# Remote control bait boat with autopilot and sonar

**Who it is for**
- Carp anglers who fish beyond casting range and want bait and rig laid on the same spot every time.
- We are a specialist maker selling through dealers, who also repair the boats. We plan 2,000 a year.

**What it must do**
- Carry 3 kg of bait as two loads of 1.5 kg, each released on its own. Baits range from soaked particles to dry boilies. No bait may stay aboard.
- Carry a baited rig with one load. Its line trails astern and must fall free at the drop.
- Return to stored spots, show the depth, and turn on the spot.
- Make 0.8 m/s laden, at 300 m from the angler.
- Run for 2 hours on a charge.

**Size and handling**
- At most 650 mm long, 450 wide and 320 high.
- At most 6.2 kg with its battery.
- One hand lifts it fully laden: 90 N.
- Laden, it floats in 150 mm of water.

**Where it works**
- Fresh water with weed, loose line and small waves; gravel banks; rain and dew.
- It must stay afloat and under control with only one load aboard.
- A drive fault must not silence the radio.

**Fits and service**
- The angler changes the battery on the bank without tools.
- It charges closed, from our charger with a 5.5 x 2.1 mm barrel plug.
- Dealers can open it with ordinary tools and reseal it.
- Dealers fit an extra antenna on request, so it needs a prepared place.

**Design reasoning**

**Keeping the doors out of the water**

Boat and bait may weigh 9.2 kg together, and the bait has to leave downwards if it is to leave completely. That settles the hull. A single flat hull 400 mm wide and about 500 long at the water would sink some 46 mm under that load, and bottom doors would lie under water. They would need seals that work among bait crumbs. So I raise the doors into tunnels between keels.

Two keels could float the load within 650 mm. But the battery would then stand on the tunnel roof, over 20 mm higher than I can hang it in a keel, and the sonar would leave the centreline. I choose three keels, each about 70 mm wide at the tunnel roof, with tunnels 76 mm wide between them. The roof is 121 mm above the soles. Up to there I estimate 9.6 litres of displacement, against 5.6 kg of boat and 3 kg of bait. That leaves a litre in reserve at best, which is not much. I put the speed controllers and sonar low and forward, because battery, motors and hoppers already load the stern.

**Letting go of bait and line**

A tipping hopper would throw its load to one side and needs room to swing. A flap under a fixed hopper drops it straight down, and swings within the tunnel. Each opening is 51 mm wide, and the band round it slopes at 48 degrees right into it. The flap hinges beside the centre keel and swings down 80 degrees. Its lower edge then hangs about 50 mm above the soles, so it doesn't touch ground first.

The link pulls at the flap's forward end only, so twist matters. The bait gives 14.7 N x 36.5 mm = 0.54 N m about the hinge, and the door itself brings that to about 0.63. A plain 1.2 mm steel flap 375 mm long would sag some 3 mm at its far free corner and leak pellets. A 0.8 mm angle, stitch-welded underneath, makes a closed section, for which I estimate 0.2 mm.

The link sits 21 mm from the hinge, so it carries 0.63 / 0.021 = 30 N. With the door shut, its line passes 0.7 mm beyond the crank's centre and presses the crank against a lug. Bait and jolts therefore don't load the servo. Even square to the 16 mm crank, 30 N asks only 0.48 N m, and the servo stalls at 2 N m. It needs 149 degrees at 330 degrees per second, or 0.45 s. The link is a bought turnbuckle, which takes up the scatter of all the parts at assembly.

The port hopper runs further aft and opens through a slot in the transom, 6.4 mm wide at its narrowest. The line lies in the slot and drops out below with the rig. A stainless hook bar closes the slot above, held by a rubber friction washer.

**Two propellers and no rudder**

One propeller with a rudder can't turn the boat without driving it off its spot. Two propellers 294 mm apart can, and they leave the middle free for bait. The price is that with one drive dead the boat mostly circles. The buyer has still to say whether fetching it by boat will do; if not, it needs a rudder too.

Each propeller is 44 mm across with 36 mm pitch. With a torque coefficient of about 0.035, it asks 0.035 x 1000 x 100² x 0.044⁵ = 0.058 N m at 6,000 rpm. A 550-size brushed motor is rated at 0.055 N m there, with 0.25 at peak, so it will settle slightly below that speed. Direct drive saves a gearbox. A cushion coupling takes up misalignment between the motor's saddles and the stern tube. The 4 mm stainless shaft runs in two bronze bushes in a greased brass tube, with a lip seal inboard. The shaft's inner end is only 3 mm thick, so the seal goes on after the shaft and its lip never crosses a thread.

A cage of glass-filled nylon guards against weed and line, with just under 3 mm beside the blade tips. It comes off with three screws.

**Battery under the handle**

The motors draw about 4 A each at 11.1 V, so the whole boat takes some 95 W. Two hours need 190 Wh. In lead-acid, at about 35 Wh/kg, that is 5.4 kg, most of the mass allowed. A lithium-ion pack of 11.1 V x 21 Ah = 233 Wh weighs 0.93 kg.

The pack leaves through a hatch on the centreline, under the lengthwise handle. It rises 92 mm to clear the hatch lip before it slides out sideways. Its lifting loop then reaches 252 mm, which sets the underside of the handle at 254 mm. The cover has two captive thumbscrews. Its foam seal pushes back with an estimated 125 N in all, so I make the cover of glass-filled PBT with two deep webs.

The handle is a 2.2 mm ABS channel closed by a grip strip. With free ends, 90 N at mid-span gives 90 x 0.342 / 4 = 7.7 N m. On a section of some 7,500 mm⁴ that is about 15 MPa, where ABS yields at some 40. Four M4 screws hold it, and steel sleeves carry their preload so that the plastic doesn't creep.

**Shell and seam**

Hull and deck are injection moulded in ABS, 2.5 mm thick. At 2,000 a year a thermoformed shell is possible, but every boss, saddle and gasket groove would have to be bonded in. Moulding brings them along, provided that everything in the hull draws straight up or down. The holes for the stern tubes run lengthwise, so they are drilled afterwards. The crank housings are separate mouldings, drilled for their bushes and then cemented in.

The seam runs round the strake, dips along both sides of the line slot and encircles the port hopper. The starboard hopper has its own gasket. Sponge cord 4 mm high is squeezed into a groove 2.5 mm deep. Of the 36 screws, 29 have shoulders that bear on their brass inserts, each with an O-ring. The other seven sit over the doors, outside the gasket, and a dealer reaches them with the doors open.

Doors and their ribs are laser-cut stainless, since their outlines don't justify press tools. Pins, bushes and tubes are turned.

**Leads and assembly**

Power goes through a 40 A fuse to a relay on the main board, which the deck button switches. Each motor, the servos and the logic have resettable fuses of their own, so a stalled drive leaves the radio alive. A thermal cut-out sits on each motor can. Motor leads cross ahead of the hoppers, because the slot cuts the stern. The stern fittings share one loom with one plug, and the deck's leads have enough loop to be plugged with the deck held 150 mm up. The aerial stands upright in the handle's forward leg, clear of the water.

Sonar, stern gear, motors, cranks and servos go into the open hull first, then tray and board, then the deck. Doors, propellers and cages follow from outside.

**Against the brief**

- Size: met, 560 x 400 x 277 mm of 650 x 450 x 320.
- Mass: not shown. I estimate 5.6 kg, or about 5.9 with every cable and board part counted, of 6.2 allowed. Larger hoppers, longer keels and any larger pack will draw on the 0.3 kg left, so it must be summed anew with them; to be weighed.
- Payload: 1.5 kg per hopper is met in strength, with 30 N on a link rated at 600. The hoppers hold about 1.8 and 1.4 litres, so the smaller one takes 1.5 kg only of bait that packs to 1.07 kg per litre, as particles in their liquor may; to be tested. Dry boilies fill them at some 1.2 and 1 kg, so that end is missed. Before release both hoppers must grow to 1.1 x 1.5 x 1.8 / 1.2 = 2.5 litres, which leaves a tenth for lighter boilies, and still let the battery out sideways. Full of particles each would then hold 2.5 x 1.07 = 2.7 kg, so it needs a fill mark for 1.5 kg of them, and heel and draught must be worked out anew. The model still has the hoppers of 1.8 and 1.4 litres, without fill marks.
- Separate release: met, with a door and a servo for each hopper.
- Complete release, and line falling free: to be tested.
- Turning on the spot: provided by the two drives; to be tested.
- Stored spots and depth: GPS with compass and sonar are aboard; to be tested.
- Speed and radio range: to be tested.
- Two hours: met by calculation, 233 / 95 = 2.45 h with a new pack. Once age or cold takes 19% of its capacity, it falls short: an aged pack can be replaced, but cold asks for a larger one.
- 90 N lift: the handle bears a steady lift by calculation; repeated lifts and the deck under its feet are to be tested. At 5.9 kg the laden boat weighs 8.9 x 9.81 = 87 N, too near the limit to call before weighing.
- 150 mm of water: I estimate 119 mm of draught aft when laden; to be tested. That leaves only 2 to 3 mm under the after tunnel roof at 5.6 kg, and nothing at 5.9 kg, so waves will wet the bait through the unsealed doors. The hull stays closed, but before release the keels must grow longer, within the 90 mm that the brief leaves, to lift the doors clear.
- One load only: I estimate 10 degrees of heel; to be tested.
- Weed, line and gravel: the propellers are caged and the keels touch ground first; to be tested.
- Rain and dew: gaskets, O-rings and the hatch seal are there to keep them out; to be tested, with a leak test on each boat.
- Radio after a drive fault: separate fuses provide for a stalled motor. A short circuit may trip the pack's 45 A protection before they warm up and open, so each motor needs a fast electronic cut-off as well; to be tested.
- Battery without tools: two thumbscrews, two straps and a plug provide for it. The loop passes under the handle with less than 2 mm to spare, so the change is to be tried by hand.
- Charging closed: a 5.5 x 2.1 socket on deck takes the plug. The pack needs 12.6 V at 2 A, and whether the charger gives that is still to be asked.
- Dealer service: it opens with ordinary tools, though 36 screws is slow work. Cord and O-rings can be renewed; resealing is to be proved by a leak test.
- Extra antenna: met, by a plugged 10 mm hole in the coaming and two marked pads at the stern corners.

design.py (build123d, millimetres) builds the pieces and their assembly, and ends with product, the parts list, where each made piece names the folder of its shop programs. Its other words: bodies: what moves as one, the first standing still; joins: how the copies of a body hold; joints: a tree, each at 0 in the pose drawn; stops: copies that meet at the end of a range; loops: pins that close a linkage; cables: drawn only; order: each copy with the way it comes from, and how far; show: about six seconds of the product at work; yearly: how many are made in a year; spec: the ratings, loads, sizes and flows of such a product; drives: what moves each axis; tools: tool points with their payload. Part 1 of 4:

FILE: design.py
"""Three-keel bait boat with two caged propellers, two hoppers, autopilot and sonar.

x points to starboard, y forward from the transom, z up from the keels' soles.
The large mouldings have their origin under the middle of the transom.
"""

import math
from functools import cache

from build123d import *


PORT, STARBOARD = -1, 1
SIDES = (PORT, STARBOARD)
WALL = 2.5
RIB = 1.6
DRAFT = 1
RIB_DRAFT = 0.6
FOOTED = (Align.CENTER, Align.CENTER, Align.MIN)
HANGING = (Align.CENTER, Align.CENTER, Align.MAX)

# Fastenings
M3_CLEAR, M4_CLEAR = 3.4, 4.5
M3_INSERT, M4_INSERT, SILL_INSERT = 4, 5, 4
TAPPING_PILOT, TAPPING_BOSS = 2.3, 6.2
SMALL_PILOT, SMALL_BOSS, SMALL_CLEAR = 1.7, 5, 2.5
HEAD_ROOM = 6.8
BONDED_SEAL, BUTTON_GASKET, GASKET_SQUEEZE = 1, 0.6, 0.18

# Hull
BEAM = 400
SKIN = 2.5
LENGTH = 560
SEAM = 163
ROOF = 121
TRANSOM_R, QUARTER_R = 1100, 29
BOW_R, SHOULDER_R = 340, 90
STRAKE_Z, COVE_Z, COVE_INSET, COVE_R = 159, 149, 17.6, 12
SIDE_SLOPE = 0.04
BILGE_R, ROOF_EDGE_R, STRAKE_R = 7, 6, 2.5
ROOT_BLEND = ((113, -0.1), (117.5, 0.6), (121, 3), (124.5, 8), (128, 15))  # height, and spread of the centre keel's root
QUARTER_BLEND, QUARTER_BLEND_END = ((112, -0.3), (116.5, 0.6), (120, 3), (122.5, 6), (124.5, 9)), 168  # the same for the outer keels' after faces
KEEL_INNER, KEEL_INNER_SLOPE, KEEL_AFT, KEEL_CORNER_R = 110.5, 0.06, 34, 9
CENTRE_HALF, CENTRE_SLOPE = 34.3, 0.022
KNUCKLE_Z, KNUCKLE_RUN = 33, 28
KEEL_TAPER_Y, STEM_R = 390, 11
OUTER_STEM = ((0, 462), (45, 486), (ROOF, 501))  # height and foremost point
CENTRE_STEM = ((0, 492), (45, 518), (ROOF, 535))
OUTER_STEM_X = 142
NOTCH_Z, NOTCH_Y = 68, 127
SKEG_Z, SKEG_Y, SKEG_TIP, SKEG_ROOT = 10, 92, 8.5, 19

# Seam
GROOVE_LAND, GROOVE_WIDTH, GROOVE_DEPTH, RIM = 2, 3.6, 2.5, 7.1
GASKET_WIDTH, GASKET_HEIGHT = 3, 4  # closed-cell sponge cord, soft enough for the deck to hold it down between its screws
SCREW_INSET, SCREW_FACE, SCREW_SEAT, GUIDE_PLAY = 14, 159, 155, 0.2
SEAM_SHANK_D, SEAM_HEAD_D, SEAM_THREAD, SEAM_HOLE = 4, 6, 5, 4.4  # shoulder screws M3: the shoulder is as long as the hull is thick, and bears on the insert
SCREW_RING, SCREW_RING_D, SCREW_RING_DEPTH = 1.2, 6.9, 0.9  # O-ring 4 x 1.2 round the shoulder, and its seat
STERN_SCREWS = (-100, -47, 100)
SIDE_SCREWS = (56, 130, 204, 278, 352, 426)
BOW_SCREWS, SHOULDER_SCREW_ANGLE = (-105, -35, 35, 105), 40
WELL_SCREW_Y, WELL_END_SCREW = (104, 194, 284, 388), (98, 108)  # draw both sides of each hopper down on its gasket
SPINE_SCREW_X, SPINE_BOSS, SPINE_RIB_Z = 38.3, 10, 172  # inboard, on the dry side of the gasket
SILL_SCREW_X, SILL_SEAT, SILL_CHANNEL, SILL = 105.8, 132, 6.2, 5.3  # outboard and over the door, where the gasket steps out to pass them

# Hoppers and line slot
WELL_IN, WELL_OUT, WELL_FORE, WELL_R, WELL_TOP = 50, 101, 396, 2, 136
WELL_AFT = {PORT: 59, STARBOARD: 136}
RECESS, RECESS_FORE, CEILING = 5.5, 431, 129.2
FUNNEL_Z, MOUTH_Z = 137, 212
FUNNEL_IN, FUNNEL_OUT, FUNNEL_END = 47, 114.5, 10.5
CHUTE_SLOPE, CHUTE_OUT, CHUTE_SOLE = 48, 98.5, 5.4  # the band round each opening is steep enough to shed all bait
MOUTH_IN, MOUTH_OUT_AFT, MOUTH_OUT_FORE, MOUTH_FORE = 44.5, 140, 152, 438
MOUTH_AFT = {PORT: 11, STARBOARD: 102}
SLOT_X = -75.5
SLOT_HALVES = ((ROOF - 1, 6.2), (WELL_TOP, 3.2), (SEAM, 5.5), (MOUTH_Z, 19.5))  # height and half width
SLOT_NOTCH, SLOT_LAND = 9.5, 4.7
RAMP_Y, NOTCH_AFT = (9.5, 45.5), 23.2
DECK_SLOT_HALVES, DECK_CHEEK = ((WELL_TOP - 1, 5.6), (SEAM, 5.9), SLOT_HALVES[-1]), 9.9

# Deck
LIP_TOP, DECK_INSET, DECK_SLOPE, DECK_EDGE_R = 166.5, 5, 0.05, 4
# station, height at the middle, shoulder, valley and crest (x, z), height at the side
DECK_ROWS = (
    (-10, 194.5, (84, 191), (109, 181), (154, 186.5), 179),
    (70, 190.5, (76, 187.5), (104, 181.5), (151, 186), 179.5),
    (160, 194, (62, 191.5), (93, 187), (144, 192.5), 181),
    (250, 196, (50, 194.5), (82, 192), (137, 200), 182.5),
    (340, 196.5, (43, 195), (75, 193), (131, 204), 183),
    (425, 193, (40, 191), (71, 189), (129, 201), 181.5),
    (500, 182, (38, 180.5), (68, 178), (125, 189.5), 174),
    (570, 171, (36, 170), (66, 168.5), (120, 175), 166),
)
COAMING_Z, COAMING_FOOT, COAMING_R, COAMING_BLEND = 201, 176, 6, 8
COAMING_TOP = ((146, 60, 46), (137, 215, 45))  # half width, y and corner radius, aft and forward
COAMING_BASE = ((173, 37, 62), (162, 290, 70))
CORNER_PAD, CORNER_PAD_D, CORNER_PAD_Z = (178, 56), 20, 185.5
FITTING_Y, FITTING_Z, FITTING_PAD, FITTING_WALL = 36, 191.5, 22, 3.5
DATA_Z, DATA_WALL = 190.3, 4.3  # the deck falls away beside the data socket, so its nut sits lower and leaves the skin whole
CHARGE_X, BUTTON_X, DATA_X = -40, 9.5, 60
CHARGE_HOLE, BUTTON_HOLE, DATA_HOLE = 8.2, 16.2, 13.2
FITTING_FLAT = 0.6  # keeps each fitting from turning in its hole
PLUG_AT, PLUG_HOLE = (60, 84), 10

# Stern lamp
LAMP_X, LAMP_WIDTH, LAMP_FLOOR, LAMP_BACK, LAMP_FACE = 9, 129, 168, 19.5, 2.5
LED_Z, LED_PITCH, LED_COUNT = 179.5, 27, 4
LAMP_BOARD_Y, LAMP_BOARD, LAMP_SCREW = 14, (118, 17), 54.5
LAMP_LEAD_HOLE, LAMP_LEADS = 7, 4.2
BOW_LAMP_X, BOW_LAMP_Z, BOW_LAMP_HOLE = 132, 174, 8

# Latch
LATCH_Y, LATCH_T, LATCH_H, LATCH_SWING = 5.5, 1.5, 9, 220
LATCH_PIVOT, LATCH_CATCH = (-93.5, 176.5), (-62.5, 174)
LATCH_FACES = ((LATCH_PIVOT, LATCH_Y), (LATCH_CATCH, LATCH_Y - 0.4))  # the hook passes freely under the catch's head
LATCH_POCKETS = (((-94, 181.5), (-87.5, 181.5), (-88.5, 185.5), (-94, 184)), ((-63.6, 177.6), (-57.8, 177.6), (-57.8, 188), (-61, 188)))

# Battery hatch
SEAT_Z, SEAT_AFT, SEAT_FORE = 186, 109, 404
HATCH_HALF, HATCH_AFT, HATCH_FORE, HATCH_LIP = 31, 134, 372, 6
COVER_HALF = 43.5
COVER_ROWS = ((100, 203.5), (250, 200.5), (420, 192.5))  # station and height of the edge
COVER_CROWN, COVER_GRIP_Y = 3, 240
COVER_WEB_X, COVER_WEB_T, COVER_WEB_Z, COVER_WEB_END = 28.5, 1.2, 181, 4  # two deep webs inside the hatch
THUMB_Y, THUMB_POST, THUMB_SEAT, THUMB_LENGTH, THUMB_THREAD = (119, 387), 193, 207, 20, 6.5
THUMB_NECK, KEEPER_D, KEEPER_Z = 2.8, 6, 202  # a washer on its neck keeps each screw in the cover

# Handle: outer and inner point (y, z) of each section, and the half width of its back
HANDLE_ROWS = (
    ((63, 192), (103, 192), 15),
    ((71, 214), (106, 212), 11),
    ((80, 238), (110, 229), 11),
    ((97, 262), (120, 244), 11),
    ((127, 272.5), (138, 251), 11),
    ((163, 276), (167, 253.5), 11),
    ((205, 277), (205, 254), 11),
    ((255, 276.5), (255, 254), 11),
    ((308, 274.5), (306, 252.5), 11),
    ((358, 267.5), (352, 247.5), 11),
    ((403, 246), (388, 232), 11),
    ((437, 214), (406, 208), 12),
    ((459, 179), (414, 179), 14),
)
HANDLE_HALF, HANDLE_SLOPE, HANDLE_WALL = 23.4, 0.1, 2.2
FOOT_Z, FOOT_Y, FOOT_BEVEL = 199.5, (64, 106), (9, 11)
FORE_FOOT_Y = 457
PIN_X, PIN_Y, PIN_D, PIN_SEAT, PIN_TOP = 11, 86, 10, 228, 257.5
FORE_SCREW = (9, 428)
SLEEVE_BORE, SLEEVE_D, SLEEVE_HOLE = 4.2, 6, 6.2  # steel sleeves take the four screws' preload through deck and handle
COLLAR, COLLAR_D, SPREADER_T = 1.5, 16, 1.5  # a collar under the deck at each, and the wide washer that bears on it
SLEEVE_RING, SLEEVE_RING_D = 2, 10.9  # O-ring 6 x 2 in each collar
GRIP_SCREWS, GRIP_FACE, GRIP_GAP = (170, 300), 260, 0.3
GRIP_RIB_T, GRIP_RIB_X, GRIP_RIB_Y = 1.3, 6.8, (112, 402)
AERIAL, AERIAL_Y, AERIAL_POST = (8, 1, 42), 416.5, 14  # upright in the forward leg
AERIAL_HOLE, AERIAL_HOLE_D = (0, 441), 4

# Propeller drive
PROP_X, PROP_Z = 147, 34
PROP_D, PROP_BLADES, PROP_PITCH, PROP_Y, HUB_D, HUB_LENGTH = 44, 3, 36, 69, 10.5, 14
BLADE_ROWS = ((0, PROP_D / 2, 1.0), (12, PROP_D / 2, 1.3), (25, 21.6, 1.5), (38, 20.8, 1.6), (50, 19.6, 1.6), (62, 17.8, 1.6), (74, 15.3, 1.5), (86, 12, 1.3), (98, 7.5, 1.1))  # angle, radius, depth
PROP_PHASE = {PORT: -40, STARBOARD: 0}
SHAFT_D, SHAFT_PLAY, SHAFT_AFT, SHAFT_FORE, SHAFT_THREAD = 4, 0.04, 48.5, 136.5, 9
SHAFT_END_D, SHAFT_END, SHAFT_RAMP, SHAFT_FLAT, SHAFT_FLAT_AT = 3, 9.6, 1.8, 9, 1.1  # the coupling's end is thinner than the lip of the seal
DRIVE_PIN_D, DRIVE_PIN_HOLE, DRIVE_PIN_LENGTH, DRIVE_PIN_Y = 1.5, 1.6, 8, 67
TUBE_Y, TUBE_LENGTH, TUBE_D, TUBE_HEAD_D, TUBE_HEAD = 70, 56, 8, 12, 9
BUSH_D, BUSH_LENGTH, LIP_SEAL_D, LIP_SEAL_LENGTH = 6, 8, 8, 3
GREASE_Y, GREASE_HOLE, GREASE_SLEEVE = 84, 1.5, 8
COUPLING_Y, COUPLING_D, COUPLING_HUB, DOG_WIDTH, DOG_HEIGHT, DISC_LENGTH = 127, 12, 10, 3, 3.5, 9.6
MOTOR_Y, MOTOR_D, MOTOR_LENGTH, MOTOR_SHAFT, MOTOR_HOLES = 162, 36, 57, 3.175, 25  # 550 size
SADDLES, SADDLE_TOP, SADDLE_GAP = (205, 215), 28, 10
PROTECTOR = (7.4, 20, 3.6)  # bimetal cut-out under the can, between the cheeks of the saddles
CLAMP_SCREW, CLAMP_Y, CLAMP_Z = 23.6, (168, 190), 25

# Weed cage
CAGE_HALF, CAGE_SLOPE, CAGE_AFT, CAGE_BAND = 32.5, 0.062, 36, 61.5
CAGE_PROUD, CAGE_SOLE, CAGE_FLOOR = 3, 3.5, 7
CAGE_BARS, CAGE_BAR, CAGE_POSTS = (9, 20, 34.5, 49), 3, (66, 95)
CAGE_GRILLE, CAGE_RUNNERS = 7.5, (8.3, 22.5)
CAGE_LUG, CAGE_LUG_Z, CAGE_FORE_SCREW = (15.5, 47), 64, 121

# Door drive: places are (x, z) on the starboard side
DOOR_T, DOOR_TOP, DOOR_IN, DOOR_OUT, DOOR_FORE, DOOR_SWING = 1.2, 129, 46.5, 105, 429.5, 80
DOOR_RIB_T, DOOR_RIB_LEG, DOOR_RIB_X, DOOR_RIB_END = 0.8, 14, 57, 6
HINGE, DOOR_EYE, EYE_R = (39, 114), (60, 115), 4.5
CRANK_AT, CRANK_R, CRANK_T, CRANK_HUB_R = (62, 146), 16, 6, 7.5
BLOCK_EYE, AXIAL_PLAY, FLOAT_PLAY, JOINT_PIN_D = 4, 0.3, 1.2, 3  # the after hinge floats
BALL_D, BALL_NECK, BALL_FLANGE_D, BALL_REACH, BALL_FLAT = 6, 4.6, 7, 4, 2.5  # the link's balls, from their middle to the flange and to the screw's head
LINK_EYE_T, LINK_END, LINK_END_D = 3, 16, 5.5
BLOCK_WIDTH, BLOCK_LENGTH, BLOCK_FOOT, BLOCK_BOTTOM, BLOCK_SCREWS = 8, 27, 2.5, 105, (10.5, 19.5)
TOWER_X, TOWER_Y, TOWER_TOP = (53, 86), (427, 448), 168.5
TOWER_FOOT, TOWER_SOCKET = CEILING + WALL, 5
CRANK_SHAFT_D, CRANK_SEAT_D, CRANK_BUSH_D, CRANK_BUSH_Y, CRANK_BUSH_END = 8, 6, 12, 445, 457
SERVO_Y, SERVO_CASE, SERVO_HOLES, SERVO_OFFSET, SERVO_TAB = 465, (40, 20, 36), (48, 10), 10, 6.5  # standard servo
BRACKET_T, BRACKET_FEET, BRACKET_SCREW_Y = 3, 52, 488
SHELF_Z = 132

# Electrics; controllers and sonar lie low and forward in the keels, so that the laden boat floats nearly level
BATTERY, BATTERY_Y, TRAY_Z = (55, 205, 38), 239, 98
TRAY_SCREW_X, TRAY_SCREW_Y, TRAY_FORE = 36.5, (152, 334), 380
STRAP_Y = WELL_SCREW_Y[1:3]
SOCKET_AT, SOCKET_HOLES, FUSE_AT, FUSE_EAR = (12, 354), 25, (-19, 359), 12
BOARD, BOARD_T, BOARD_Y, BOARD_Z, BOARD_HOLES = (80, 110), 1.6, 464, 138, (72, 100)
PLUGS = {"battery": (-23.3, -44.5), "port power": (-24.5, -29.5), "starboard power": (24.5, -29.5),
         "port signal": (-35.5, -2), "port servo": (-35.5, 9.5), "GPS": (-35.5, 26), "port bow lamp": (-35.5, 40.5),
         "sonar": (35.5, -38.5), "starboard signal": (35.5, -2), "starboard servo": (35.5, 9.5), "stern loom": (35.5, 30), "starboard bow lamp": (26, 50.5)}
RADIO_AT, RADIO_SOCKET = (-4, 41), (5.8, 6.5)
KEEL_CLIP = (114, 460)
LOOM_X, LOOM_Z, LOOM_CLIP_Y, CLIP_HEIGHT = 179.4, 173, (110, 241, 389), 16.5
ESC_Y, ESC_Z, ESC_HOLES = 360, 22, 52
SONAR_Y, SONAR_Z, SONAR_HOLES = 415, 22, 68
TRANSDUCER_Y, TRANSDUCER_D = 345, 38
GPS_Y, GPS_Z, GPS_HOLES = 519, 164, 36

LINK_LENGTH = math.dist(DOOR_EYE, (CRANK_AT[0], CRANK_AT[1] + CRANK_R))
LINK_Y = DOOR_FORE + BALL_REACH
CRANK_Y = LINK_Y + BALL_REACH
DOOR_AFT = {side: WELL_AFT[side] - RECESS + 1 for side in SIDES}
ROOT_END = {side: DOOR_AFT[side] - FLOAT_PLAY - BLOCK_LENGTH - 0.5 for side in SIDES}
SERVO_X = CRANK_AT[0] + SERVO_OFFSET
BRACKET_Y = SERVO_Y + SERVO_TAB + 2.5
LED_X = [(k - (LED_COUNT - 1) / 2) * LED_PITCH for k in range(LED_COUNT)]


# ---------------------------------------------------------------- sketches and plain features

def tan(degrees):
    return math.tan(math.radians(degrees))


def outline(corners, plane=Plane.XY):
    """A polygon through corners (u, v) or (u, v, radius)."""
    with BuildSketch() as sketch:
        with BuildLine():
            Polyline([c[:2] for c in corners], close=True)
        make_face()
        for u, v, radius in (c for c in corners if len(c) > 2 and c[2]):
            fillet(sketch.vertices().sort_by_distance((u, v, 0))[0], radius)
    return plane * sketch.sketch.face()


def level(z):
    return Plane.XY.offset(z)


def station(y):
    """The plane across the boat at y, with x and z as its axes."""
    return Plane.XZ.offset(-y)


def oblong(xs, ys, z, radius=0, grow=0):
    (x0, x1), (y0, y1), r = sorted(xs), sorted(ys), max(radius + grow, 0) if radius else 0
    return outline([(x0 - grow, y0 - grow, r), (x1 + grow, y0 - grow, r), (x1 + grow, y1 + grow, r), (x0 - grow, y1 + grow, r)], level(z))


def pad(xs, ys, z0, z1, radius=0, draft=DRAFT, grow=0):
    """A drafted block that has its named size at z1 and widens toward z0."""
    with BuildPart() as part:
        loft([oblong(xs, ys, z0, radius, grow + abs(z1 - z0) * tan(draft)), oblong(xs, ys, z1, radius, grow)], ruled=True)
    return part.part


def post(x, y, z0, z1, d, draft=RIB_DRAFT):
    """A round boss or core that is d across at z1 and widens toward z0."""
    way = Plane((x, y, z1), z_dir=(0, 0, math.copysign(1, z0 - z1)))
    high = abs(z1 - z0)
    return Solid.make_cone(d / 2, d / 2 + high * tan(draft), high, way) if draft else Solid.make_cylinder(d / 2, high, way)


def pilot(x, y, mouth, end, d=TAPPING_PILOT):
    """A cored hole for a tapping screw: d across 4 from its mouth, and narrower further in."""
    return post(x, y, mouth - math.copysign(1, end - mouth), end, d - 2 * (abs(end - mouth) - 4) * tan(RIB_DRAFT))


def insert_core(x, y, mouth, end, d, length):
    """A seat for an insert, and the thinner core that hollows the boss above it."""
    return post(x, y, mouth - 1, mouth + length + 0.5, d, 0) + pilot(x, y, mouth + length, end, d - 0.4)


def rod(x, z, y0, y1, d):
    """A cylinder along the boat."""
    return Solid.make_cylinder(d / 2, abs(y1 - y0), Plane((x, min(y0, y1), z), z_dir=(0, 1, 0)))


def along(corners, y0, y1):
    """A section (x, z) drawn along the boat."""
    return Solid.extrude(outline(corners, station(y0)), (0, y1 - y0, 0))


def across(corners, x0, x1):
    """A profile (y, z) drawn across the boat."""
    return Solid.extrude(outline(corners, Plane.YZ.offset(x0)), (x1 - x0, 0, 0))


def edges_at(shape, z):
    return [e for e in shape.edges() if all(abs((e @ t).Z - z) < 1e-3 for t in (0, 0.4, 1))]


def plan(z, inset=0):
    """The sheer seen from above, so far inside the rubbing strake."""
    with BuildSketch(level(z)) as sketch:
        Rectangle(BEAM - 2 * inset, 3 * LENGTH)
        with Locations((0, TRANSOM_R)):
            Circle(TRANSOM_R - inset, mode=Mode.INTERSECT)
        with Locations((0, LENGTH - BOW_R)):
            Circle(BOW_R - inset, mode=Mode.INTERSECT)
        fillet(sketch.vertices().sort_by(Axis.Y)[:2], QUARTER_R - inset)
        fillet(sketch.vertices().sort_by(Axis.Y)[-2:], SHOULDER_R - inset)
    return sketch.sketch.face()


def stern_y(x, inset):
    return TRANSOM_R - math.sqrt((TRANSOM_R - inset) ** 2 - x * x)


def bow_y(x, inset):
    return LENGTH - BOW_R + math.sqrt((BOW_R - inset) ** 2 - x * x)


SHOULDER = Vector(BEAM / 2 - SHOULDER_R, bow_y(BEAM / 2 - SHOULDER_R, SHOULDER_R))
SHOULDER_SCREW = SHOULDER + Vector(SHOULDER_R - SCREW_INSET, 0).rotate(Axis.Z, SHOULDER_SCREW_ANGLE)
STRAKE_SCREWS = ([(x, stern_y(x, SCREW_INSET)) for x in STERN_SCREWS] + [(side * (BEAM / 2 - SCREW_INSET), y) for side in SIDES for y in SIDE_SCREWS]
                 + [(x, bow_y(x, SCREW_INSET)) for x in BOW_SCREWS] + [(side * SHOULDER_SCREW.X, SHOULDER_SCREW.Y) for side in SIDES])
SPINE_SCREWS, SILL_SCREWS = ([(side * x, y) for side in SIDES for y in WELL_SCREW_Y if y > WELL_AFT[side]] for x in (SPINE_SCREW_X, SILL_SCREW_X))
SEAM_SCREWS = STRAKE_SCREWS + [WELL_END_SCREW] + SPINE_SCREWS
BLOCKS = [(side * HINGE[0], y, way) for side in SIDES for y, way in ((DOOR_AFT[side] - FLOAT_PLAY, -1), (DOOR_FORE + AXIAL_PLAY, 1))]
BLOCK_SCREW_SPOTS = [(x, y + way * d) for x, y, way in BLOCKS for d in BLOCK_SCREWS]
CAGE_LUG_SPOTS = [(side * PROP_X + k * CAGE_LUG[0], CAGE_LUG[1]) for side in SIDES for k in SIDES]
CLAMP_SPOTS = [(side * PROP_X + k * CLAMP_SCREW, y) for side in SIDES for k in SIDES for y in CLAMP_Y]
BRACKET_SPOTS = [(side * SERVO_X + k * BRACKET_FEET / 2, BRACKET_SCREW_Y) for side in SIDES for k in SIDES]
TRAY_SPOTS = [(side * TRAY_SCREW_X, y) for side in SIDES for y in TRAY_SCREW_Y]
BOARD_SPOTS = [(side * BOARD_HOLES[0] / 2, BOARD_Y + k * BOARD_HOLES[1] / 2) for side in SIDES for k in SIDES]
ESC_SPOTS = [(side * PROP_X, ESC_Y + k * ESC_HOLES / 2) for side in SIDES for k in SIDES]
SONAR_SPOTS = [(0, SONAR_Y + k * SONAR_HOLES / 2) for k in SIDES]


# ---------------------------------------------------------------- hull

def side_inset(z):
    return COVE_INSET + (COVE_Z - z) * SIDE_SLOPE


def keel_section(z, x0, x1, aft, stem_x, stem_y, skin):
    """A keel's waterline: square stern, parallel sides, and two arcs that meet in a round stem."""
    x0, x1, aft, nose = x0 + skin, x1 - skin, aft + skin, STEM_R - skin
    centre = Vector(stem_x, stem_y - STEM_R - skin * (1 - z / ROOF) / 2)
    cheeks = [centre + Vector(side * nose * math.cos(math.radians(15)), nose * math.sin(math.radians(15))) for side in SIDES]
    with BuildSketch(level(z)) as sketch:
        with BuildLine():
            if stem_x:
                Line((x0, aft), (x1, aft))
            else:
                ThreePointArc((x0, stern_y(x0, aft)), (0, aft), (x1, stern_y(x1, aft)))
            corner = aft if stem_x else stern_y(x1, aft)
            for x, cheek, side in zip((x0, x1), cheeks, SIDES):
                Line((x, corner), (x, KEEL_TAPER_Y))
                run = cheek.Y - KEEL_TAPER_Y
                Bezier((x, KEEL_TAPER_Y), (x, KEEL_TAPER_Y + run / 2), cheek + Vector(side * tan(15), -1) * run / 4, cheek)
            ThreePointArc(cheeks[0], centre + Vector(0, nose), cheeks[1])
        make_face()
        fillet(sketch.vertices().sort_by(Axis.Y)[:2], KEEL_CORNER_R - skin)
    return sketch.sketch.face()


def keel_heights(stem, skin):
    return [(stem[0][0] + skin, stem[0][1] + skin), stem[1], (stem[2][0] + skin, stem[2][1])]


@cache
def outer_keel(skin):
    """The starboard keel, notched for its cage, with the skeg that carries the stern tube."""
    with BuildPart() as keel:
        loft([keel_section(z, KEEL_INNER + (ROOF - z) * KEEL_INNER_SLOPE, BEAM / 2 - side_inset(z), KEEL_AFT + (ROOF - z) * SIDE_SLOPE, OUTER_STEM_X, y, skin)
              for z, y in keel_heights(OUTER_STEM, skin)])
        fillet(edges_at(keel.part, skin), BILGE_R - skin)
        step, top = NOTCH_Y + skin, NOTCH_Z + skin
        add(across([(0, -1), (step + (top + 1) * tan(DRAFT), -1), (step, top), (0, top)], 100, 200), mode=Mode.SUBTRACT)
        sections = []
        for z in (SKEG_Z + skin, top + 1):
            grow = (z - NOTCH_Z) * tan(DRAFT) - skin
            tip, root, y = SKEG_TIP + grow, SKEG_ROOT + grow, SKEG_Y - grow
            sections.append(outline([(PROP_X - tip, y, 4 - skin), (PROP_X + tip, y, 4 - skin), (PROP_X + root, step + 3), (PROP_X - root, step + 3)], level(z)))
        loft(sections, ruled=True)
    return keel.part


@cache
def centre_keel(skin):
    with BuildPart() as keel:
        sections = []
        for z, y in keel_heights(CENTRE_STEM, skin):
            half = CENTRE_HALF - (ROOF - z) * CENTRE_SLOPE
            sections.append(keel_section(z, -half, half, side_inset(z), 0, y, skin))
        loft(sections)
        y = side_inset(KNUCKLE_Z) + skin * math.hypot(1, KNUCKLE_RUN / KNUCKLE_Z)
        add(across([(y - KNUCKLE_RUN, 2 * KNUCKLE_Z), (y - KNUCKLE_RUN, -KNUCKLE_Z), (y + 2 * KNUCKLE_RUN, -KNUCKLE_Z)], -50, 50), mode=Mode.SUBTRACT)
        fillet([e for e in keel.edges(Select.NEW) if e.bounding_box().max.Z > skin + 0.1], BILGE_R + 1 - skin)
        fillet(edges_at(keel.part, skin), BILGE_R - skin)
    return keel.part


def roof_edge(skin):
    """What is rounded off the transom's lower edge; it runs out against both outer keels."""
    reach, r, top = TRANSOM_R - side_inset(ROOF + ROOF_EDGE_R) - skin + 0.05, ROOF_EDGE_R - skin, ROOF + ROOF_EDGE_R
    with BuildPart() as edge:
        with BuildSketch(Plane.YZ):
            with Locations((TRANSOM_R - reach + r, top - 0.05)):
                Rectangle(r + 1, r + 1, align=(Align.MAX, Align.MAX))
                Circle(r, mode=Mode.SUBTRACT)
        revolve(axis=Axis((0, TRANSOM_R, 0), (0, 0, 1)), revolution_arc=10)
        mirror(about=Plane.YZ)
        for side in SIDES:
            add(pad((side * KEEL_INNER, side * BEAM), (KEEL_AFT, LENGTH), top + 1, ROOF - 2, KEEL_CORNER_R, grow=0.2 - skin), mode=Mode.SUBTRACT)
        add(pad((-CENTRE_HALF + KEEL_CORNER_R, CENTRE_HALF - KEEL_CORNER_R), (0, LENGTH), top + 1, ROOF - 2, grow=3), mode=Mode.SUBTRACT)
        if skin:  # inside, it stops short of the centre keel's hollow, so that the core draws straight out
            add(pad((skin - CENTRE_HALF, CENTRE_HALF - skin), (ROOT_END[PORT] - skin, LENGTH), top + 1, ROOF - 2, grow=0.2), mode=Mode.SUBTRACT)
    return edge.part


def root_blend(skin):
    """The centre keel spreads into transom and roof, as far forward as the hinge blocks."""
    sections = []
    for z, spread in ROOT_BLEND:
        half, aft, r = CENTRE_HALF - (ROOF - z) * CENTRE_SLOPE + spread - skin, side_inset(z) + 0.5 + skin, KEEL_CORNER_R + spread - skin
        sections.append(outline([(-half, aft, r), (half, aft, r), (half, KEEL_TAPER_Y), (-half, KEEL_TAPER_Y)], level(z + skin / 2)))
    with BuildPart() as blend:
        loft(sections)
        for side in SIDES:
            add(pad((side * 20, side * 60), (ROOT_END[side] - skin, LENGTH), ROOF - 20, ROOF + 1 + skin), mode=Mode.SUBTRACT)
    return blend.part


def quarter_blend(skin):
    """The starboard keel's after face sweeps up into the transom, less and less toward the quarter."""
    sections = []
    for z, spread in QUARTER_BLEND:
        inner, aft = KEEL_INNER + (ROOF - z) * KEEL_INNER_SLOPE + skin + 0.3, KEEL_AFT + (ROOF - z) * SIDE_SLOPE + skin
        corners = [(inner, aft - spread, KEEL_CORNER_R - skin), (QUARTER_BLEND_END, aft + 0.3), (QUARTER_BLEND_END, aft + 15), (inner, aft + 15)]
        sections.append(outline(corners, level(z + skin / 2)))
    with BuildPart() as blend:
        loft(sections)
    return blend.part


@cache
def hull_body(skin):
    """The hull as one solid, so far under its outer face."""
    rise = skin * tan(30)
    rows = [(ROOF + skin, side_inset(ROOF + skin)), (COVE_Z + rise, side_inset(COVE_Z + rise)), (STRAKE_Z + rise, 0.2), (SEAM + skin, 0)]
    with BuildPart() as body:
        loft([plan(z, inset + skin) for z, inset in rows], ruled=True)
        fillet(edges_at(body.part, COVE_Z + rise), COVE_R + skin)
        if not skin:
            fillet(edges_at(body.part, STRAKE_Z), STRAKE_R)
        add([outer_keel(skin), outer_keel(skin).mirror(Plane.YZ), centre_keel(skin)])
        add(roof_edge(skin), mode=Mode.SUBTRACT)
        add([root_blend(skin), quarter_blend(skin), quarter_blend(skin).mirror(Plane.YZ)])
    return body.part


def well(side, z, grow=0, sill=0):
    """A hopper's opening in the tunnel roof, without or with its outboard sill."""
    return oblong((side * WELL_IN, side * (WELL_OUT + sill)), (WELL_AFT[side], WELL_FORE), z, WELL_R, grow)


def line_slot(rows=SLOT_HALVES, skin=0):
    return along([(SLOT_X + half + skin, z) for z, half in rows] + [(SLOT_X - half - skin, z) for z, half in reversed(rows)], -10, WELL_AFT[PORT] + 12)


def seam_profile(rise=0):
    """The joint of hull and deck beside the slot: level at the strake, down a ramp, level round the hopper."""
    return [(-20, SEAM + rise), (RAMP_Y[0], SEAM + rise), (RAMP_Y[1], WELL_TOP + rise), (WELL_FORE + 20, WELL_TOP + rise)]


def above_seam(rise=0, top=220):
    """All that lies above the sealing face, which dips round the port hopper."""
    with BuildPart() as part:
        add(pad((-250, 250), (-20, LENGTH + 50), SEAM + rise, top, draft=0))
        add(across(seam_profile(rise)[1:] + [(WELL_FORE + 20, top - 1), (RAMP_Y[0], top - 1)], SLOT_X - 14, SLOT_X + 14))
        add(pad((-WELL_OUT - 18, -WELL_IN + 12), (RAMP_Y[1] + 1, WELL_FORE + 20), WELL_TOP + rise, top - 1, draft=0))
    return part.part


def seal_band(width, low, high):
    """The hull gasket's run: round the strake, along both sides of the slot, round the port hopper."""
    middle = GROOVE_LAND + GROOVE_WIDTH / 2
    with BuildPart() as band:
        for offset, mode in ((middle - width / 2, Mode.ADD), (middle + width / 2, Mode.SUBTRACT)):
            with BuildSketch(level(ROOF)) as dry:
                add(plan(0, offset))
                add([well(PORT, 0, offset, SILL), oblong((SLOT_X - SLOT_LAND, SLOT_X + SLOT_LAND), (-10, WELL_AFT[PORT] + 10), 0, 0, offset)], mode=Mode.SUBTRACT)
            extrude(amount=SEAM - ROOF + 10, dir=(0, 0, 1), mode=mode)
        add(above_seam(low), mode=Mode.INTERSECT)
        add(above_seam(high, 230), mode=Mode.SUBTRACT)
    return band.part


def well_band(width, low, high):
    middle = GROOVE_LAND + GROOVE_WIDTH / 2
    with BuildPart() as band:
        extrude(well(STARBOARD, WELL_TOP + low, middle + width / 2, SILL), high - low, dir=(0, 0, 1))
        extrude(well(STARBOARD, WELL_TOP + low, middle - width / 2, SILL), high - low, dir=(0, 0, 1), mode=Mode.SUBTRACT)
    return band.part


def slot_notch():
    """The step under the slot, which follows the ramp and leaves a flange for the gasket."""
    rise = (SEAM - WELL_TOP) * (RAMP_Y[1] - NOTCH_AFT) / (RAMP_Y[1] - RAMP_Y[0])
    with BuildPart() as notch:
        add(across([(0, ROOF - 1), (0, CEILING), (NOTCH_AFT - 0.2, CEILING), (NOTCH_AFT, CEILING + rise + 2), (RAMP_Y[1] + 2, CEILING), (WELL_AFT[PORT], CEILING), (WELL_AFT[PORT], ROOF - 1)], SLOT_X - 20, SLOT_X + 20))
        add(pad((SLOT_X - SLOT_NOTCH, SLOT_X + SLOT_NOTCH), (-1, WELL_AFT[PORT] + 1), ROOF - 2, SEAM, draft=RIB_DRAFT, grow=-0.4), mode=Mode.INTERSECT)
    return notch.part


def slot_cheeks(z0, z1, half=SLOT_LAND + RIM):
    """The walls on both sides of the line slot, as one block."""
    return pad((SLOT_X - half, SLOT_X + half), (0, WELL_AFT[PORT] - 2), z0, z1, draft=RIB_DRAFT)


def tower(side, z0, z1, grow=0):
    """The room for one door's crank, or so far outside it."""
    return pad([side * x for x in TOWER_X], TOWER_Y, z0, z1, 2, RIB_DRAFT, grow)


TOWER_SPREAD = (TOWER_TOP + WALL - TOWER_FOOT) * tan(RIB_DRAFT)
SILL_EDGE = SILL_SCREW_X + SILL_CHANNEL / 2


def recess(side, z0, z1, grow=0):
    """The room for one shut door, or so far outside it."""
    return pad((side * (WELL_IN - RECESS), side * (SILL_EDGE + 0.1)), (WELL_AFT[side] - RECESS, RECESS_FORE), z0, z1, WELL_R, grow=grow)


def door_housing(side):
    """What stands inside the hull over one door: its recess, the rim of the well and the socket for the crank's housing."""
    with BuildPart() as part:
        add(pad((side * WELL_IN, side * (WELL_OUT + SILL)), (WELL_AFT[side], WELL_FORE), ROOF - 25, WELL_TOP, WELL_R, grow=RIM))
        add(hull_body(SKIN / 2), mode=Mode.INTERSECT)  # outboard, the rim runs out in the keel's wall
        add(recess(side, ROOF + 1, CEILING + WALL, WALL))
        add(tower(side, ROOF + 1, TOWER_FOOT + TOWER_SOCKET, TOWER_SPREAD + WALL + 0.1 + RIB))
        add(tower(side, TOWER_FOOT + TOWER_SOCKET + 1, TOWER_FOOT, TOWER_SPREAD + WALL + 0.08), mode=Mode.SUBTRACT)
    return part.part


def door_recess(side):
    with BuildPart() as part:
        add(recess(side, ROOF - 1, CEILING))
        add(pad((side * WELL_IN, side * WELL_OUT), (WELL_AFT[side], WELL_FORE), CEILING - 1, WELL_TOP, WELL_R))
        # a channel for the screws' heads leaves a narrow seat for the door
        add(pad((side * (SILL_EDGE - SILL_CHANNEL), side * SILL_EDGE), (WELL_AFT[side], WELL_FORE), CEILING - 1, SILL_SEAT, WELL_R))
        add([tower(side, ROOF - 1, CEILING, TOWER_SPREAD + RIB), tower(side, CEILING - 1, TOWER_FOOT + 1, TOWER_SPREAD)])
    return part.part


def keel_fittings():
    """Bulkhead, motor saddles and bosses in the starboard keel."""
    xs, tube_rib = (PROP_X - 34, PROP_X + 34), TUBE_Y + TUBE_LENGTH - TUBE_HEAD - 0.15
    with BuildPart() as part:
        add(pad(xs, (tube_rib - 2, tube_rib), SKEG_Z, PROP_Z + 10, draft=RIB_DRAFT))
        add([pad((PROP_X + k * SADDLE_GAP / 2, PROP_X + k * 34), (y - RIB / 2, y + RIB / 2), 0, SADDLE_TOP, draft=RIB_DRAFT) for y in SADDLES for k in SIDES])
        add(rod(PROP_X, PROP_Z, MOTOR_Y, MOTOR_Y + MOTOR_LENGTH, MOTOR_D + 0.1), mode=Mode.SUBTRACT)
        for k in SIDES:
            add([post(PROP_X + k * CLAMP_SCREW, y, 0, CLAMP_Z, TAPPING_BOSS) for y in CLAMP_Y])
            add([pad((PROP_X + k * (CLAMP_SCREW + 0.5), PROP_X + k * 34), (y - RIB / 2, y + RIB / 2), 0, CLAMP_Z - 0.5, draft=RIB_DRAFT) for y in CLAMP_Y])
            add(post(PROP_X, ESC_Y + k * ESC_HOLES / 2, 0, ESC_Z, TAPPING_BOSS))
        add(outer_keel(SKIN / 2), mode=Mode.INTERSECT)
    return part.part


@cache
def hull_moulding():
    bosses = [(spot, SHELF_Z) for spot in BRACKET_SPOTS + TRAY_SPOTS] + [(spot, BOARD_Z) for spot in BOARD_SPOTS]
    with BuildPart() as upper:
        add(pad((-250, 250), (-10, LENGTH + 10), STRAKE_Z - 3, SEAM, draft=0))
        loft([plan(STRAKE_Z - 4, RIM + 0.15), plan(SEAM + 1, RIM)], ruled=True, mode=Mode.SUBTRACT)
        add(slot_cheeks(ROOF + 1, SEAM) - above_seam())
        add([post(x, y, COVE_Z - 8, SCREW_FACE, HEAD_ROOM + 4) for x, y in STRAKE_SCREWS])
        add(hull_body(SKIN / 2), mode=Mode.INTERSECT)
    with BuildPart() as hull:
        add(hull_body(0))
        add(hull_body(SKIN), mode=Mode.SUBTRACT)
        add([upper.part, keel_fittings(), keel_fittings().mirror(Plane.YZ)])
        add([door_housing(side) for side in SIDES] + [post(x, y, ROOF + 1, SCREW_FACE, SPINE_BOSS) for x, y in [WELL_END_SCREW] + SPINE_SCREWS])
        add([post(x, y, ROOF + 1, top, TAPPING_BOSS) for (x, y), top in bosses] + [post(x, y, ROOF + 1, ROOF + 10.5, TAPPING_BOSS) for x, y in BLOCK_SCREW_SPOTS]
            + [post(x, y, NOTCH_Z + 1, end, TAPPING_BOSS) for x, y in CAGE_LUG_SPOTS for end in (CAGE_LUG_Z, NOTCH_Z + 6)]
            + [post(side * PROP_X, CAGE_FORE_SCREW, SKEG_Z + 1, end, TAPPING_BOSS) for side in SIDES for end in (CAGE_FLOOR, SKEG_Z + 7)]
            + [post(x, y, 1, SONAR_Z, TAPPING_BOSS) for x, y in SONAR_SPOTS]
            + [post(0, TRANSDUCER_Y, 1, SKIN + 5, TRANSDUCER_D + 1 + 2 * RIB) - post(0, TRANSDUCER_Y, SKIN + 6, 0, TRANSDUCER_D + 0.9)])
        add([door_recess(side) for side in SIDES], mode=Mode.SUBTRACT)
        add([line_slot(), slot_notch()], mode=Mode.SUBTRACT)
        add([seal_band(GROOVE_WIDTH, -GROOVE_DEPTH, 1), well_band(GROOVE_WIDTH, -GROOVE_DEPTH, 1)], mode=Mode.SUBTRACT)
        add([post(x, y, COVE_Z - 12 if (x, y) in STRAKE_SCREWS else ROOF - 1, SCREW_SEAT, HEAD_ROOM) for x, y in SEAM_SCREWS]
            + [post(x, y, SCREW_SEAT - 1, SCREW_FACE + 1, SEAM_HOLE, 0) for x, y in SEAM_SCREWS]
            + [post(x, y, SCREW_FACE + 1, SCREW_FACE - SCREW_RING_DEPTH, SCREW_RING_D) for x, y in SEAM_SCREWS]
            + [post(x, y, SILL_SEAT - 1, WELL_TOP + 1, M3_CLEAR, 0) for x, y in SILL_SCREWS]
            + [pilot(x, y, top, ROOF + WALL) for (x, y), top in bosses]
            + [pilot(x, y, ROOF, ROOF + 8.5) for x, y in BLOCK_SCREW_SPOTS]
            + [pilot(x, y, CAGE_LUG_Z, CAGE_LUG_Z + 8) for x, y in CAGE_LUG_SPOTS]
            + [pilot(side * PROP_X, CAGE_FORE_SCREW, CAGE_FLOOR, CAGE_FLOOR + 8) for side in SIDES]
            + [pilot(x, y, CLAMP_Z, SKIN + 1.5) for x, y in CLAMP_SPOTS]
            + [pilot(x, y, ESC_Z, SKIN) for x, y in ESC_SPOTS] + [pilot(x, y, SONAR_Z, SKIN) for x, y in SONAR_SPOTS], mode=Mode.SUBTRACT)
    return hull.part


def make_hull():
    with BuildPart() as hull:
        add(hull_moulding())
        add([rod(side * PROP_X, PROP_Z, SKEG_Y - 2, NOTCH_Y - 5, TUBE_D + 0.1) for side in SIDES], mode=Mode.SUBTRACT)
    return hull.part


def crank_housing_moulding(side):
    """A cap that is cemented into its socket in the hull; a lug under its top stops the crank just past centre."""
    lug = [side * (TOWER_X[0] - 1), side * (CRANK_AT[0] - EYE_R - 0.6)]
    with BuildPart() as housing:
        add(tower(side, TOWER_FOOT, TOWER_TOP + WALL, WALL))
        add(tower(side, TOWER_FOOT - 1, TOWER_TOP), mode=Mode.SUBTRACT)
        add(pad(lug, (CRANK_Y + 2, CRANK_Y + 4), TOWER_TOP + 1, CRANK_AT[1] + CRANK_R - 3, draft=RIB_DRAFT))
    return housing.part


def make_starboard_crank_housing():
    with BuildPart() as housing:
        add(crank_housing_moulding(STARBOARD))
        add(rod(*CRANK_AT, TOWER_Y[1] - 1, TOWER_Y[1] + 5, CRANK_BUSH_D + 0.1), mode=Mode.SUBTRACT)
    return housing.part


def make_port_crank_housing():
    with BuildPart() as housing:
        add(mirror(make_starboard_crank_housing(), Plane.YZ, mode=Mode.PRIVATE))
    return housing.part


# ---------------------------------------------------------------- deck

def deck_section(y, middle, shoulder, valley, crest, edge, skin):
    """The deck's wave across the boat: a crowned middle, a valley and a crest on each side."""
    x_edge = BEAM / 2 + 4
    half = [(shoulder, -0.12), (valley, 0), (crest, 0), ((x_edge, edge), 2 * (edge - crest[1]) / (x_edge - crest[0]))]
    knots = [((-x, z), -slope) for (x, z), slope in reversed(half)] + [((0, middle), 0)] + half
    points = [Vector(x, y, z - skin * 1.04) for (x, z), _ in knots]
    steps = [-200, -150, -100, -70, 0, 70, 100, 150, 200]
    rates = [(b.X - a.X) / (t - s) for a, b, s, t in zip(points, points[1:], steps, steps[1:])]
    pace = [min(a, b) for a, b in zip(rates[:1] + rates, rates + rates[-1:])]
    wave = Edge.make_spline(points, [Vector(1, 0, slope) * k for (_, slope), k in zip(knots, pace)], parameters=steps, scale=False)
    return Face(Wire([wave, *Wire.make_polygon([points[-1], (x_edge, y, ROOF), (-x_edge, y, ROOF), points[0]], close=False).edges()]))


def coaming(skin):
    """The raised rim round the hoppers' after ends, which runs out forward into the crests."""
    sections = []
    for ((aft_half, aft, aft_r), (fore_half, fore, fore_r)), z in ((COAMING_BASE, COAMING_FOOT), (COAMING_TOP, COAMING_Z)):
        aft_half, aft, fore_half, fore = aft_half - skin / 2, aft + skin / 2, fore_half - skin / 2, fore - skin / 2
        sections.append(outline([(-aft_half, aft, aft_r), (aft_half, aft, aft_r), (fore_half, fore, fore_r), (-fore_half, fore, fore_r)], level(z - skin)))
    with BuildPart() as part:
        loft(sections, ruled=True)
        fillet(edges_at(part.part, COAMING_Z - skin), COAMING_R - skin)
    return part.part


def deck_top(body):
    return max((face for face in body.faces() if face.geom_type != GeomType.PLANE), key=lambda face: face.area)


@cache
def deck_body(skin):
    """The deck as one solid, so far under its outer face."""
    with BuildPart() as body:
        loft([deck_section(*row, skin) for row in DECK_ROWS])
        loft([plan(z, DECK_INSET + skin + (z - LIP_TOP) * DECK_SLOPE) for z in (ROOF + 5 - skin, MOUTH_Z)], ruled=True, mode=Mode.INTERSECT)
        fillet(deck_top(body.part).edges(), DECK_EDGE_R - skin)
        add(coaming(skin))
        fillet(deck_top(body.part).inner_wires()[0].edges(), COAMING_BLEND + skin)
    return body.part

def funnel(side, skin=0):
    """The room of one hopper: steep walls, and a sloping band that runs from them right into the opening."""
    floor_aft, floor_fore = WELL_AFT[side] - FUNNEL_END, WELL_FORE + FUNNEL_END
    rows = ((FUNNEL_Z - 1, FUNNEL_IN, FUNNEL_OUT, FUNNEL_OUT, floor_aft, floor_fore, (8 if side == PORT else 3, 18, 14, 3)),
            (MOUTH_Z, MOUTH_IN, MOUTH_OUT_AFT, MOUTH_OUT_FORE, MOUTH_AFT[side], MOUTH_FORE, (46 if side == PORT else 3, 48, 42, 3)))
    sections = []
    for z, inner, out_aft, out_fore, aft, fore, radii in rows:
        flare = skin * 0.74
        corners = [(inner - skin, aft - flare), (out_aft + flare, aft - flare), (out_fore + flare, fore + flare), (inner - skin, fore + flare)]
        sections.append(outline([(side * x, y, r + skin) for (x, y), r in zip(corners, radii)], level(z - skin)))
    xs, flare = (side * (WELL_IN - 4 * skin), side * CHUTE_OUT), skin / math.sin(math.radians(CHUTE_SLOPE))
    with BuildPart() as part:
        loft(sections, ruled=True)
        loft([oblong(xs, (WELL_AFT[side], WELL_FORE), z, WELL_R, flare + (z - FUNNEL_Z) / tan(CHUTE_SLOPE)) for z in (WELL_TOP if skin else FUNNEL_Z, MOUTH_Z + 1)], ruled=True, mode=Mode.INTERSECT)
    return part.part


def funnel_foot(side):
    """The sole that lies on a hopper's gasket; outboard it is cored between the bosses for its screws."""
    ys, top = (WELL_AFT[side], WELL_FORE), WELL_TOP + 15
    with BuildPart() as foot:
        add(pad((side * (WELL_IN + 0.6), side * (WELL_OUT + SILL)), ys, top, WELL_TOP, WELL_R, grow=CHUTE_SOLE))
        add(pad((side * (WELL_OUT + 2.3), side * (SILL_EDGE - 0.2)), (ys[0] - 2, ys[1] + 2), WELL_TOP - 1, top + 1, 2.5, RIB_DRAFT), mode=Mode.SUBTRACT)
        add([post(x, y, top, WELL_TOP, 2 * M3_INSERT - 0.4) - pilot(x, y, WELL_TOP, top + 1, M3_INSERT - 0.4) for x, y in SILL_SCREWS if x * side > 0])
    return foot.part


def foot_recess(skin):
    """Follows the bevels of the handle's after foot."""
    sections = []
    for z in (FOOT_Z - skin, MOUTH_Z):
        grow = skin + (z - FOOT_Z + skin) * tan(DRAFT)
        half, aft, fore, r = HANDLE_HALF + 1.5 + grow, FOOT_Y[0] - grow, FOOT_Y[1] + grow, 2 + grow
        corners = [(half - FOOT_BEVEL[0] - grow / 2, aft), (half, aft + FOOT_BEVEL[1] + grow / 2), (half, fore)]
        sections.append(outline([(x, y, r) for x, y in corners] + [(-x, y, r) for x, y in reversed(corners)], level(z)))
    with BuildPart() as recess:
        loft(sections, ruled=True)
    return recess.part


def deck_recesses(skin=0):
    """Seats for the battery cover, both feet of the handle and the stern lamp."""
    fore_half = handle_half(SEAT_Z) + 0.4
    return [pad((-MOUTH_IN - 3, MOUTH_IN + 3), (SEAT_AFT, SEAT_FORE), MOUTH_Z, SEAT_Z - skin, grow=skin),
            pad((-fore_half, fore_half), (SEAT_FORE - 5, FORE_FOOT_Y), MOUTH_Z, SEAT_Z - skin, 2, grow=skin),
            foot_recess(skin),
            pad((LAMP_X - LAMP_WIDTH / 2 - 0.2, LAMP_X + LAMP_WIDTH / 2 + 0.2), (-5, LAMP_BACK), MOUTH_Z, LAMP_FLOOR - skin, draft=RIB_DRAFT, grow=skin)]


def handle_half(z):
    return HANDLE_HALF - (z - COAMING_Z) * HANDLE_SLOPE


def latch_cores(y0):
    """Holes for the latch's inserts, and the pockets over them."""
    with BuildPart() as part:
        add([rod(x, z, y0, LATCH_Y + 7.5, M3_INSERT) for x, z in (LATCH_PIVOT, LATCH_CATCH)])
        for corners in LATCH_POCKETS:
            extrude(outline(corners, station(LATCH_Y + 7)), LATCH_Y + 7 - y0, dir=(0, -1, 0), taper=-DRAFT)
    return part.part


def bow_lamp_plane(side):
    """On the bow face of the deck, z pointing out."""
    inset = DECK_INSET + (BOW_LAMP_Z - LIP_TOP) * DECK_SLOPE
    spot = Vector(side * BOW_LAMP_X, bow_y(BOW_LAMP_X, inset), BOW_LAMP_Z)
    out = (spot - Vector(0, LENGTH - BOW_R, BOW_LAMP_Z)).normalized()
    return Plane(spot, x_dir=Vector(0, 0, 1).cross(out), z_dir=out + Vector(0, 0, DECK_SLOPE))


FITTINGS = ((CHARGE_X, FITTING_Z, CHARGE_HOLE), (BUTTON_X, FITTING_Z, BUTTON_HOLE), (DATA_X, DATA_Z, DATA_HOLE))
NUT_ROOMS = ((CHARGE_X, FITTING_Z - FITTING_WALL, 16.4), (BUTTON_X, FITTING_Z - FITTING_WALL, 26.4), (DATA_X, DATA_Z - DATA_WALL, 24))  # for sockets of 11, 19 and 17 across flats
HANDLE_SCREWS = [(side * PIN_X, PIN_Y, FOOT_Z) for side in SIDES] + [(side * FORE_SCREW[0], FORE_SCREW[1], SEAT_Z) for side in SIDES]
LATCH_BOSSES = (((LATCH_PIVOT[0] - 3.5, LATCH_PIVOT[0] + 3.5), LATCH_PIVOT[1] - 3.5), ((LATCH_PIVOT[0], SLOT_X), LATCH_PIVOT[1] + 3),
                ((SLOT_X, LAMP_X - LAMP_WIDTH / 2), LATCH_CATCH[1] - 3.5))
GPS_SPOTS = [(side * GPS_HOLES / 2, GPS_Y) for side in SIDES]


def lamp_wall():
    """Closes the stern lamp where its lens stands above the deck."""
    half, top = LAMP_WIDTH / 2 - 0.3, LENS_TOP - 0.5
    with BuildPart() as wall:
        with BuildSketch(station(LAMP_BACK - 1)):
            with BuildLine():
                Polyline((LAMP_X - half, top), (LAMP_X - half - 0.2, LED_Z), (LAMP_X + half + 0.2, LED_Z), (LAMP_X + half, top))
                ThreePointArc((LAMP_X + half, top), (LAMP_X, top + LENS_CROWN), (LAMP_X - half, top))
            make_face()
        extrude(amount=-WALL - 2)
        add(pad((-100, 100), (0, LAMP_BACK + WALL - 0.3), LED_Z, COAMING_Z - 5), mode=Mode.INTERSECT)
    return wall.part


def seam_boss(x, y, wall, rib_z=SEAM + 0.5, guide=False):
    """A hollow boss for an insert, tied by a rib to the wall at that point; a tapered guide under the rib centres the deck in the hull's rim."""
    out, reach = Vector(wall) - Vector(x, y), SCREW_INSET - RIM - GUIDE_PLAY
    with BuildPart() as part:
        add(post(0, 0, COAMING_Z, SCREW_FACE, 2 * M3_INSERT))
        add(pad((2.5, out.length), (-RIB / 2, RIB / 2), COAMING_Z, rib_z, draft=RIB_DRAFT))
        if guide:
            loft([oblong((2.5, tip), (-half, half), z) for z, tip, half in ((SEAM + 1, reach, 0.75), (SEAM - 1.5, reach - 0.05, 0.72), (SCREW_FACE + 0.3, reach - 0.55, 0.68))], ruled=True)
        add(insert_core(0, 0, SCREW_FACE, COAMING_Z + 1, M3_INSERT, 6), mode=Mode.SUBTRACT)
    return part.part.moved(Location((x, y, 0), math.degrees(math.atan2(out.Y, out.X))))


def fitting_flat(d):
    """What the flat takes off a thread or a hole that is d across, about its axis."""
    return pad((-d, d), (d / 2 - FITTING_FLAT, d), -15, 0, draft=0)


@cache
def deck_moulding():
    with BuildPart() as hollow:
        add([deck_body(WALL), pad((-250, 250), (-10, LENGTH + 10), ROOF - 1, SEAM, draft=0)])
        add([post(side * CORNER_PAD[0], CORNER_PAD[1], SEAM, CORNER_PAD_Z - 3.2, CORNER_PAD_D - 6) for side in SIDES])
        add([funnel(side, WALL) + funnel_foot(side) for side in SIDES] + deck_recesses(WALL) + [slot_cheeks(MOUTH_Z, WELL_TOP, DECK_CHEEK) & above_seam(), line_slot(DECK_SLOT_HALVES[1:], WALL)]
            + [pad(xs, (0, LATCH_Y + 9.5), MOUTH_Z, z) for xs, z in LATCH_BOSSES]
            + [seam_boss(x, y, plan(0).outer_wire().closest_points((x, y, 0))[0], guide=True) for x, y in STRAKE_SCREWS]
            + [seam_boss(*WELL_END_SCREW, (WELL_END_SCREW[0], WELL_AFT[STARBOARD] - FUNNEL_END))]
            + [seam_boss(x, y, (math.copysign(FUNNEL_IN - 1, x), y), SPINE_RIB_Z) for x, y in SPINE_SCREWS]
            + [post(x, y, MOUTH_Z, GPS_Z, SMALL_BOSS) - pilot(x, y, GPS_Z, SEAT_Z, SMALL_PILOT) for x, y in GPS_SPOTS]
            + [post(x, FITTING_Y, MOUTH_Z, z, FITTING_PAD + 1) for x, z, _ in NUT_ROOMS]
            + [post(x, y, z - 1, z - WALL - COLLAR, COLLAR_D) - post(x, y, z - WALL - COLLAR - 1, z, SLEEVE_RING_D) for x, y, z in HANDLE_SCREWS]
            + [post(0, y, SEAT_Z, THUMB_POST - 10.5, 2 * M4_INSERT - 0.5) for y in THUMB_Y], mode=Mode.SUBTRACT)
        add([post(x, FITTING_Y, z - 3.5, z, d) for x, z, d in NUT_ROOMS]
            + [pad((LATCH_PIVOT[0] - 2.6, LATCH_PIVOT[0] + 2.6), (LATCH_Y + 4.2, LATCH_Y + 9), SEAM - 1, LATCH_PIVOT[1] - 3.6, draft=RIB_DRAFT)])
    with BuildPart() as deck:
        add(deck_body(0))
        with BuildPart() as lip:
            loft([plan(SEAM - 1), plan(LIP_TOP, 0.2)], ruled=True)
            fillet(edges_at(lip.part, LIP_TOP), 2)
        add([post(side * CORNER_PAD[0], CORNER_PAD[1], CORNER_PAD_Z - 6, CORNER_PAD_Z, CORNER_PAD_D, 5) for side in SIDES]
            + [post(x, FITTING_Y, z - 4, z, FITTING_PAD, 5) for x, z, _ in FITTINGS]
            + [pad((x - 4.5, x + 4.5), (y, LATCH_Y + 6), LIP_TOP - 1, z + 4.5, draft=RIB_DRAFT) for (x, z), y in LATCH_FACES])
        add(lamp_wall())
        add(hollow.part, mode=Mode.SUBTRACT)
        add([funnel(side) for side in SIDES] + deck_recesses(), mode=Mode.SUBTRACT)
        # hatch lip, and the posts for the cover's thumbscrews and the aerial
        add([pad((-HATCH_HALF, HATCH_HALF), (HATCH_AFT, HATCH_FORE), SEAT_Z - 1, SEAT_Z + HATCH_LIP, 6, grow=2)]
            + [post(0, y, SEAT_Z - 1, THUMB_POST, 2 * M4_INSERT - 0.5) for y in THUMB_Y]
            + [pad((-AERIAL[0] / 2, AERIAL[0] / 2), (AERIAL_Y + AERIAL[1] / 2 + 0.2, AERIAL_Y + AERIAL[1] / 2 + 0.2 + RIB), SEAT_Z - 1, SEAT_Z + AERIAL_POST, draft=RIB_DRAFT)])
        add([pad((-HATCH_HALF, HATCH_HALF), (HATCH_AFT, HATCH_FORE), SEAT_Z - 5, SEAT_Z + HATCH_LIP + 1, 6), line_slot(DECK_SLOT_HALVES)]
            + [pad((side * WELL_IN, side * WELL_OUT), (WELL_AFT[side], WELL_FORE), FUNNEL_Z + 5, WELL_TOP - 1, WELL_R, grow=0.05) for side in SIDES], mode=Mode.SUBTRACT)
        add([post(x, FITTING_Y, z + 5, z, FITTING_PAD - 1, 5) for x, z, _ in FITTINGS], mode=Mode.SUBTRACT)
        add([post(0, y, THUMB_POST + 1, THUMB_POST - 8.5, M4_INSERT, 0) for y in THUMB_Y]
            + [post(x, FITTING_Y, z + 1, z - 6, d, 0) - Pos(x, FITTING_Y, z + 2) * fitting_flat(d) for x, z, d in FITTINGS]
            + [post(x, y, WELL_TOP - 1, WELL_TOP + SILL_INSERT + 1, M3_INSERT, 0) for x, y in SILL_SCREWS]
            + [post(x, y, z + 1, z - 4, SLEEVE_HOLE, 0) for x, y, z in HANDLE_SCREWS]
            + [post(*PLUG_AT, COAMING_Z + 1, COAMING_Z - 4, PLUG_HOLE, 0), post(*AERIAL_HOLE, SEAT_Z + 1, SEAT_Z - 4, AERIAL_HOLE_D, 0)]
            + [post(side * CORNER_PAD[0], CORNER_PAD[1], CORNER_PAD_Z + 1, CORNER_PAD_Z - 0.8, 1.5, 30) for side in SIDES], mode=Mode.SUBTRACT)
        add(latch_cores(-2), mode=Mode.SUBTRACT)
    return deck.part


def make_deck():
    with BuildPart() as deck:
        add(deck_moulding())
        add([Solid.make_cylinder(BOW_LAMP_HOLE / 2, 6, bow_lamp_plane(side).offset(-5)) for side in SIDES]
            + [rod(LAMP_X, LED_Z, LAMP_BACK - 1, LAMP_BACK + WALL + 0.5, LAMP_LEAD_HOLE)], mode=Mode.SUBTRACT)
    return deck.part


def make_hull_gasket():
    with BuildPart() as gasket:
        add(seal_band(GASKET_WIDTH, -GROOVE_DEPTH, GASKET_HEIGHT - GROOVE_DEPTH))
    return gasket.part
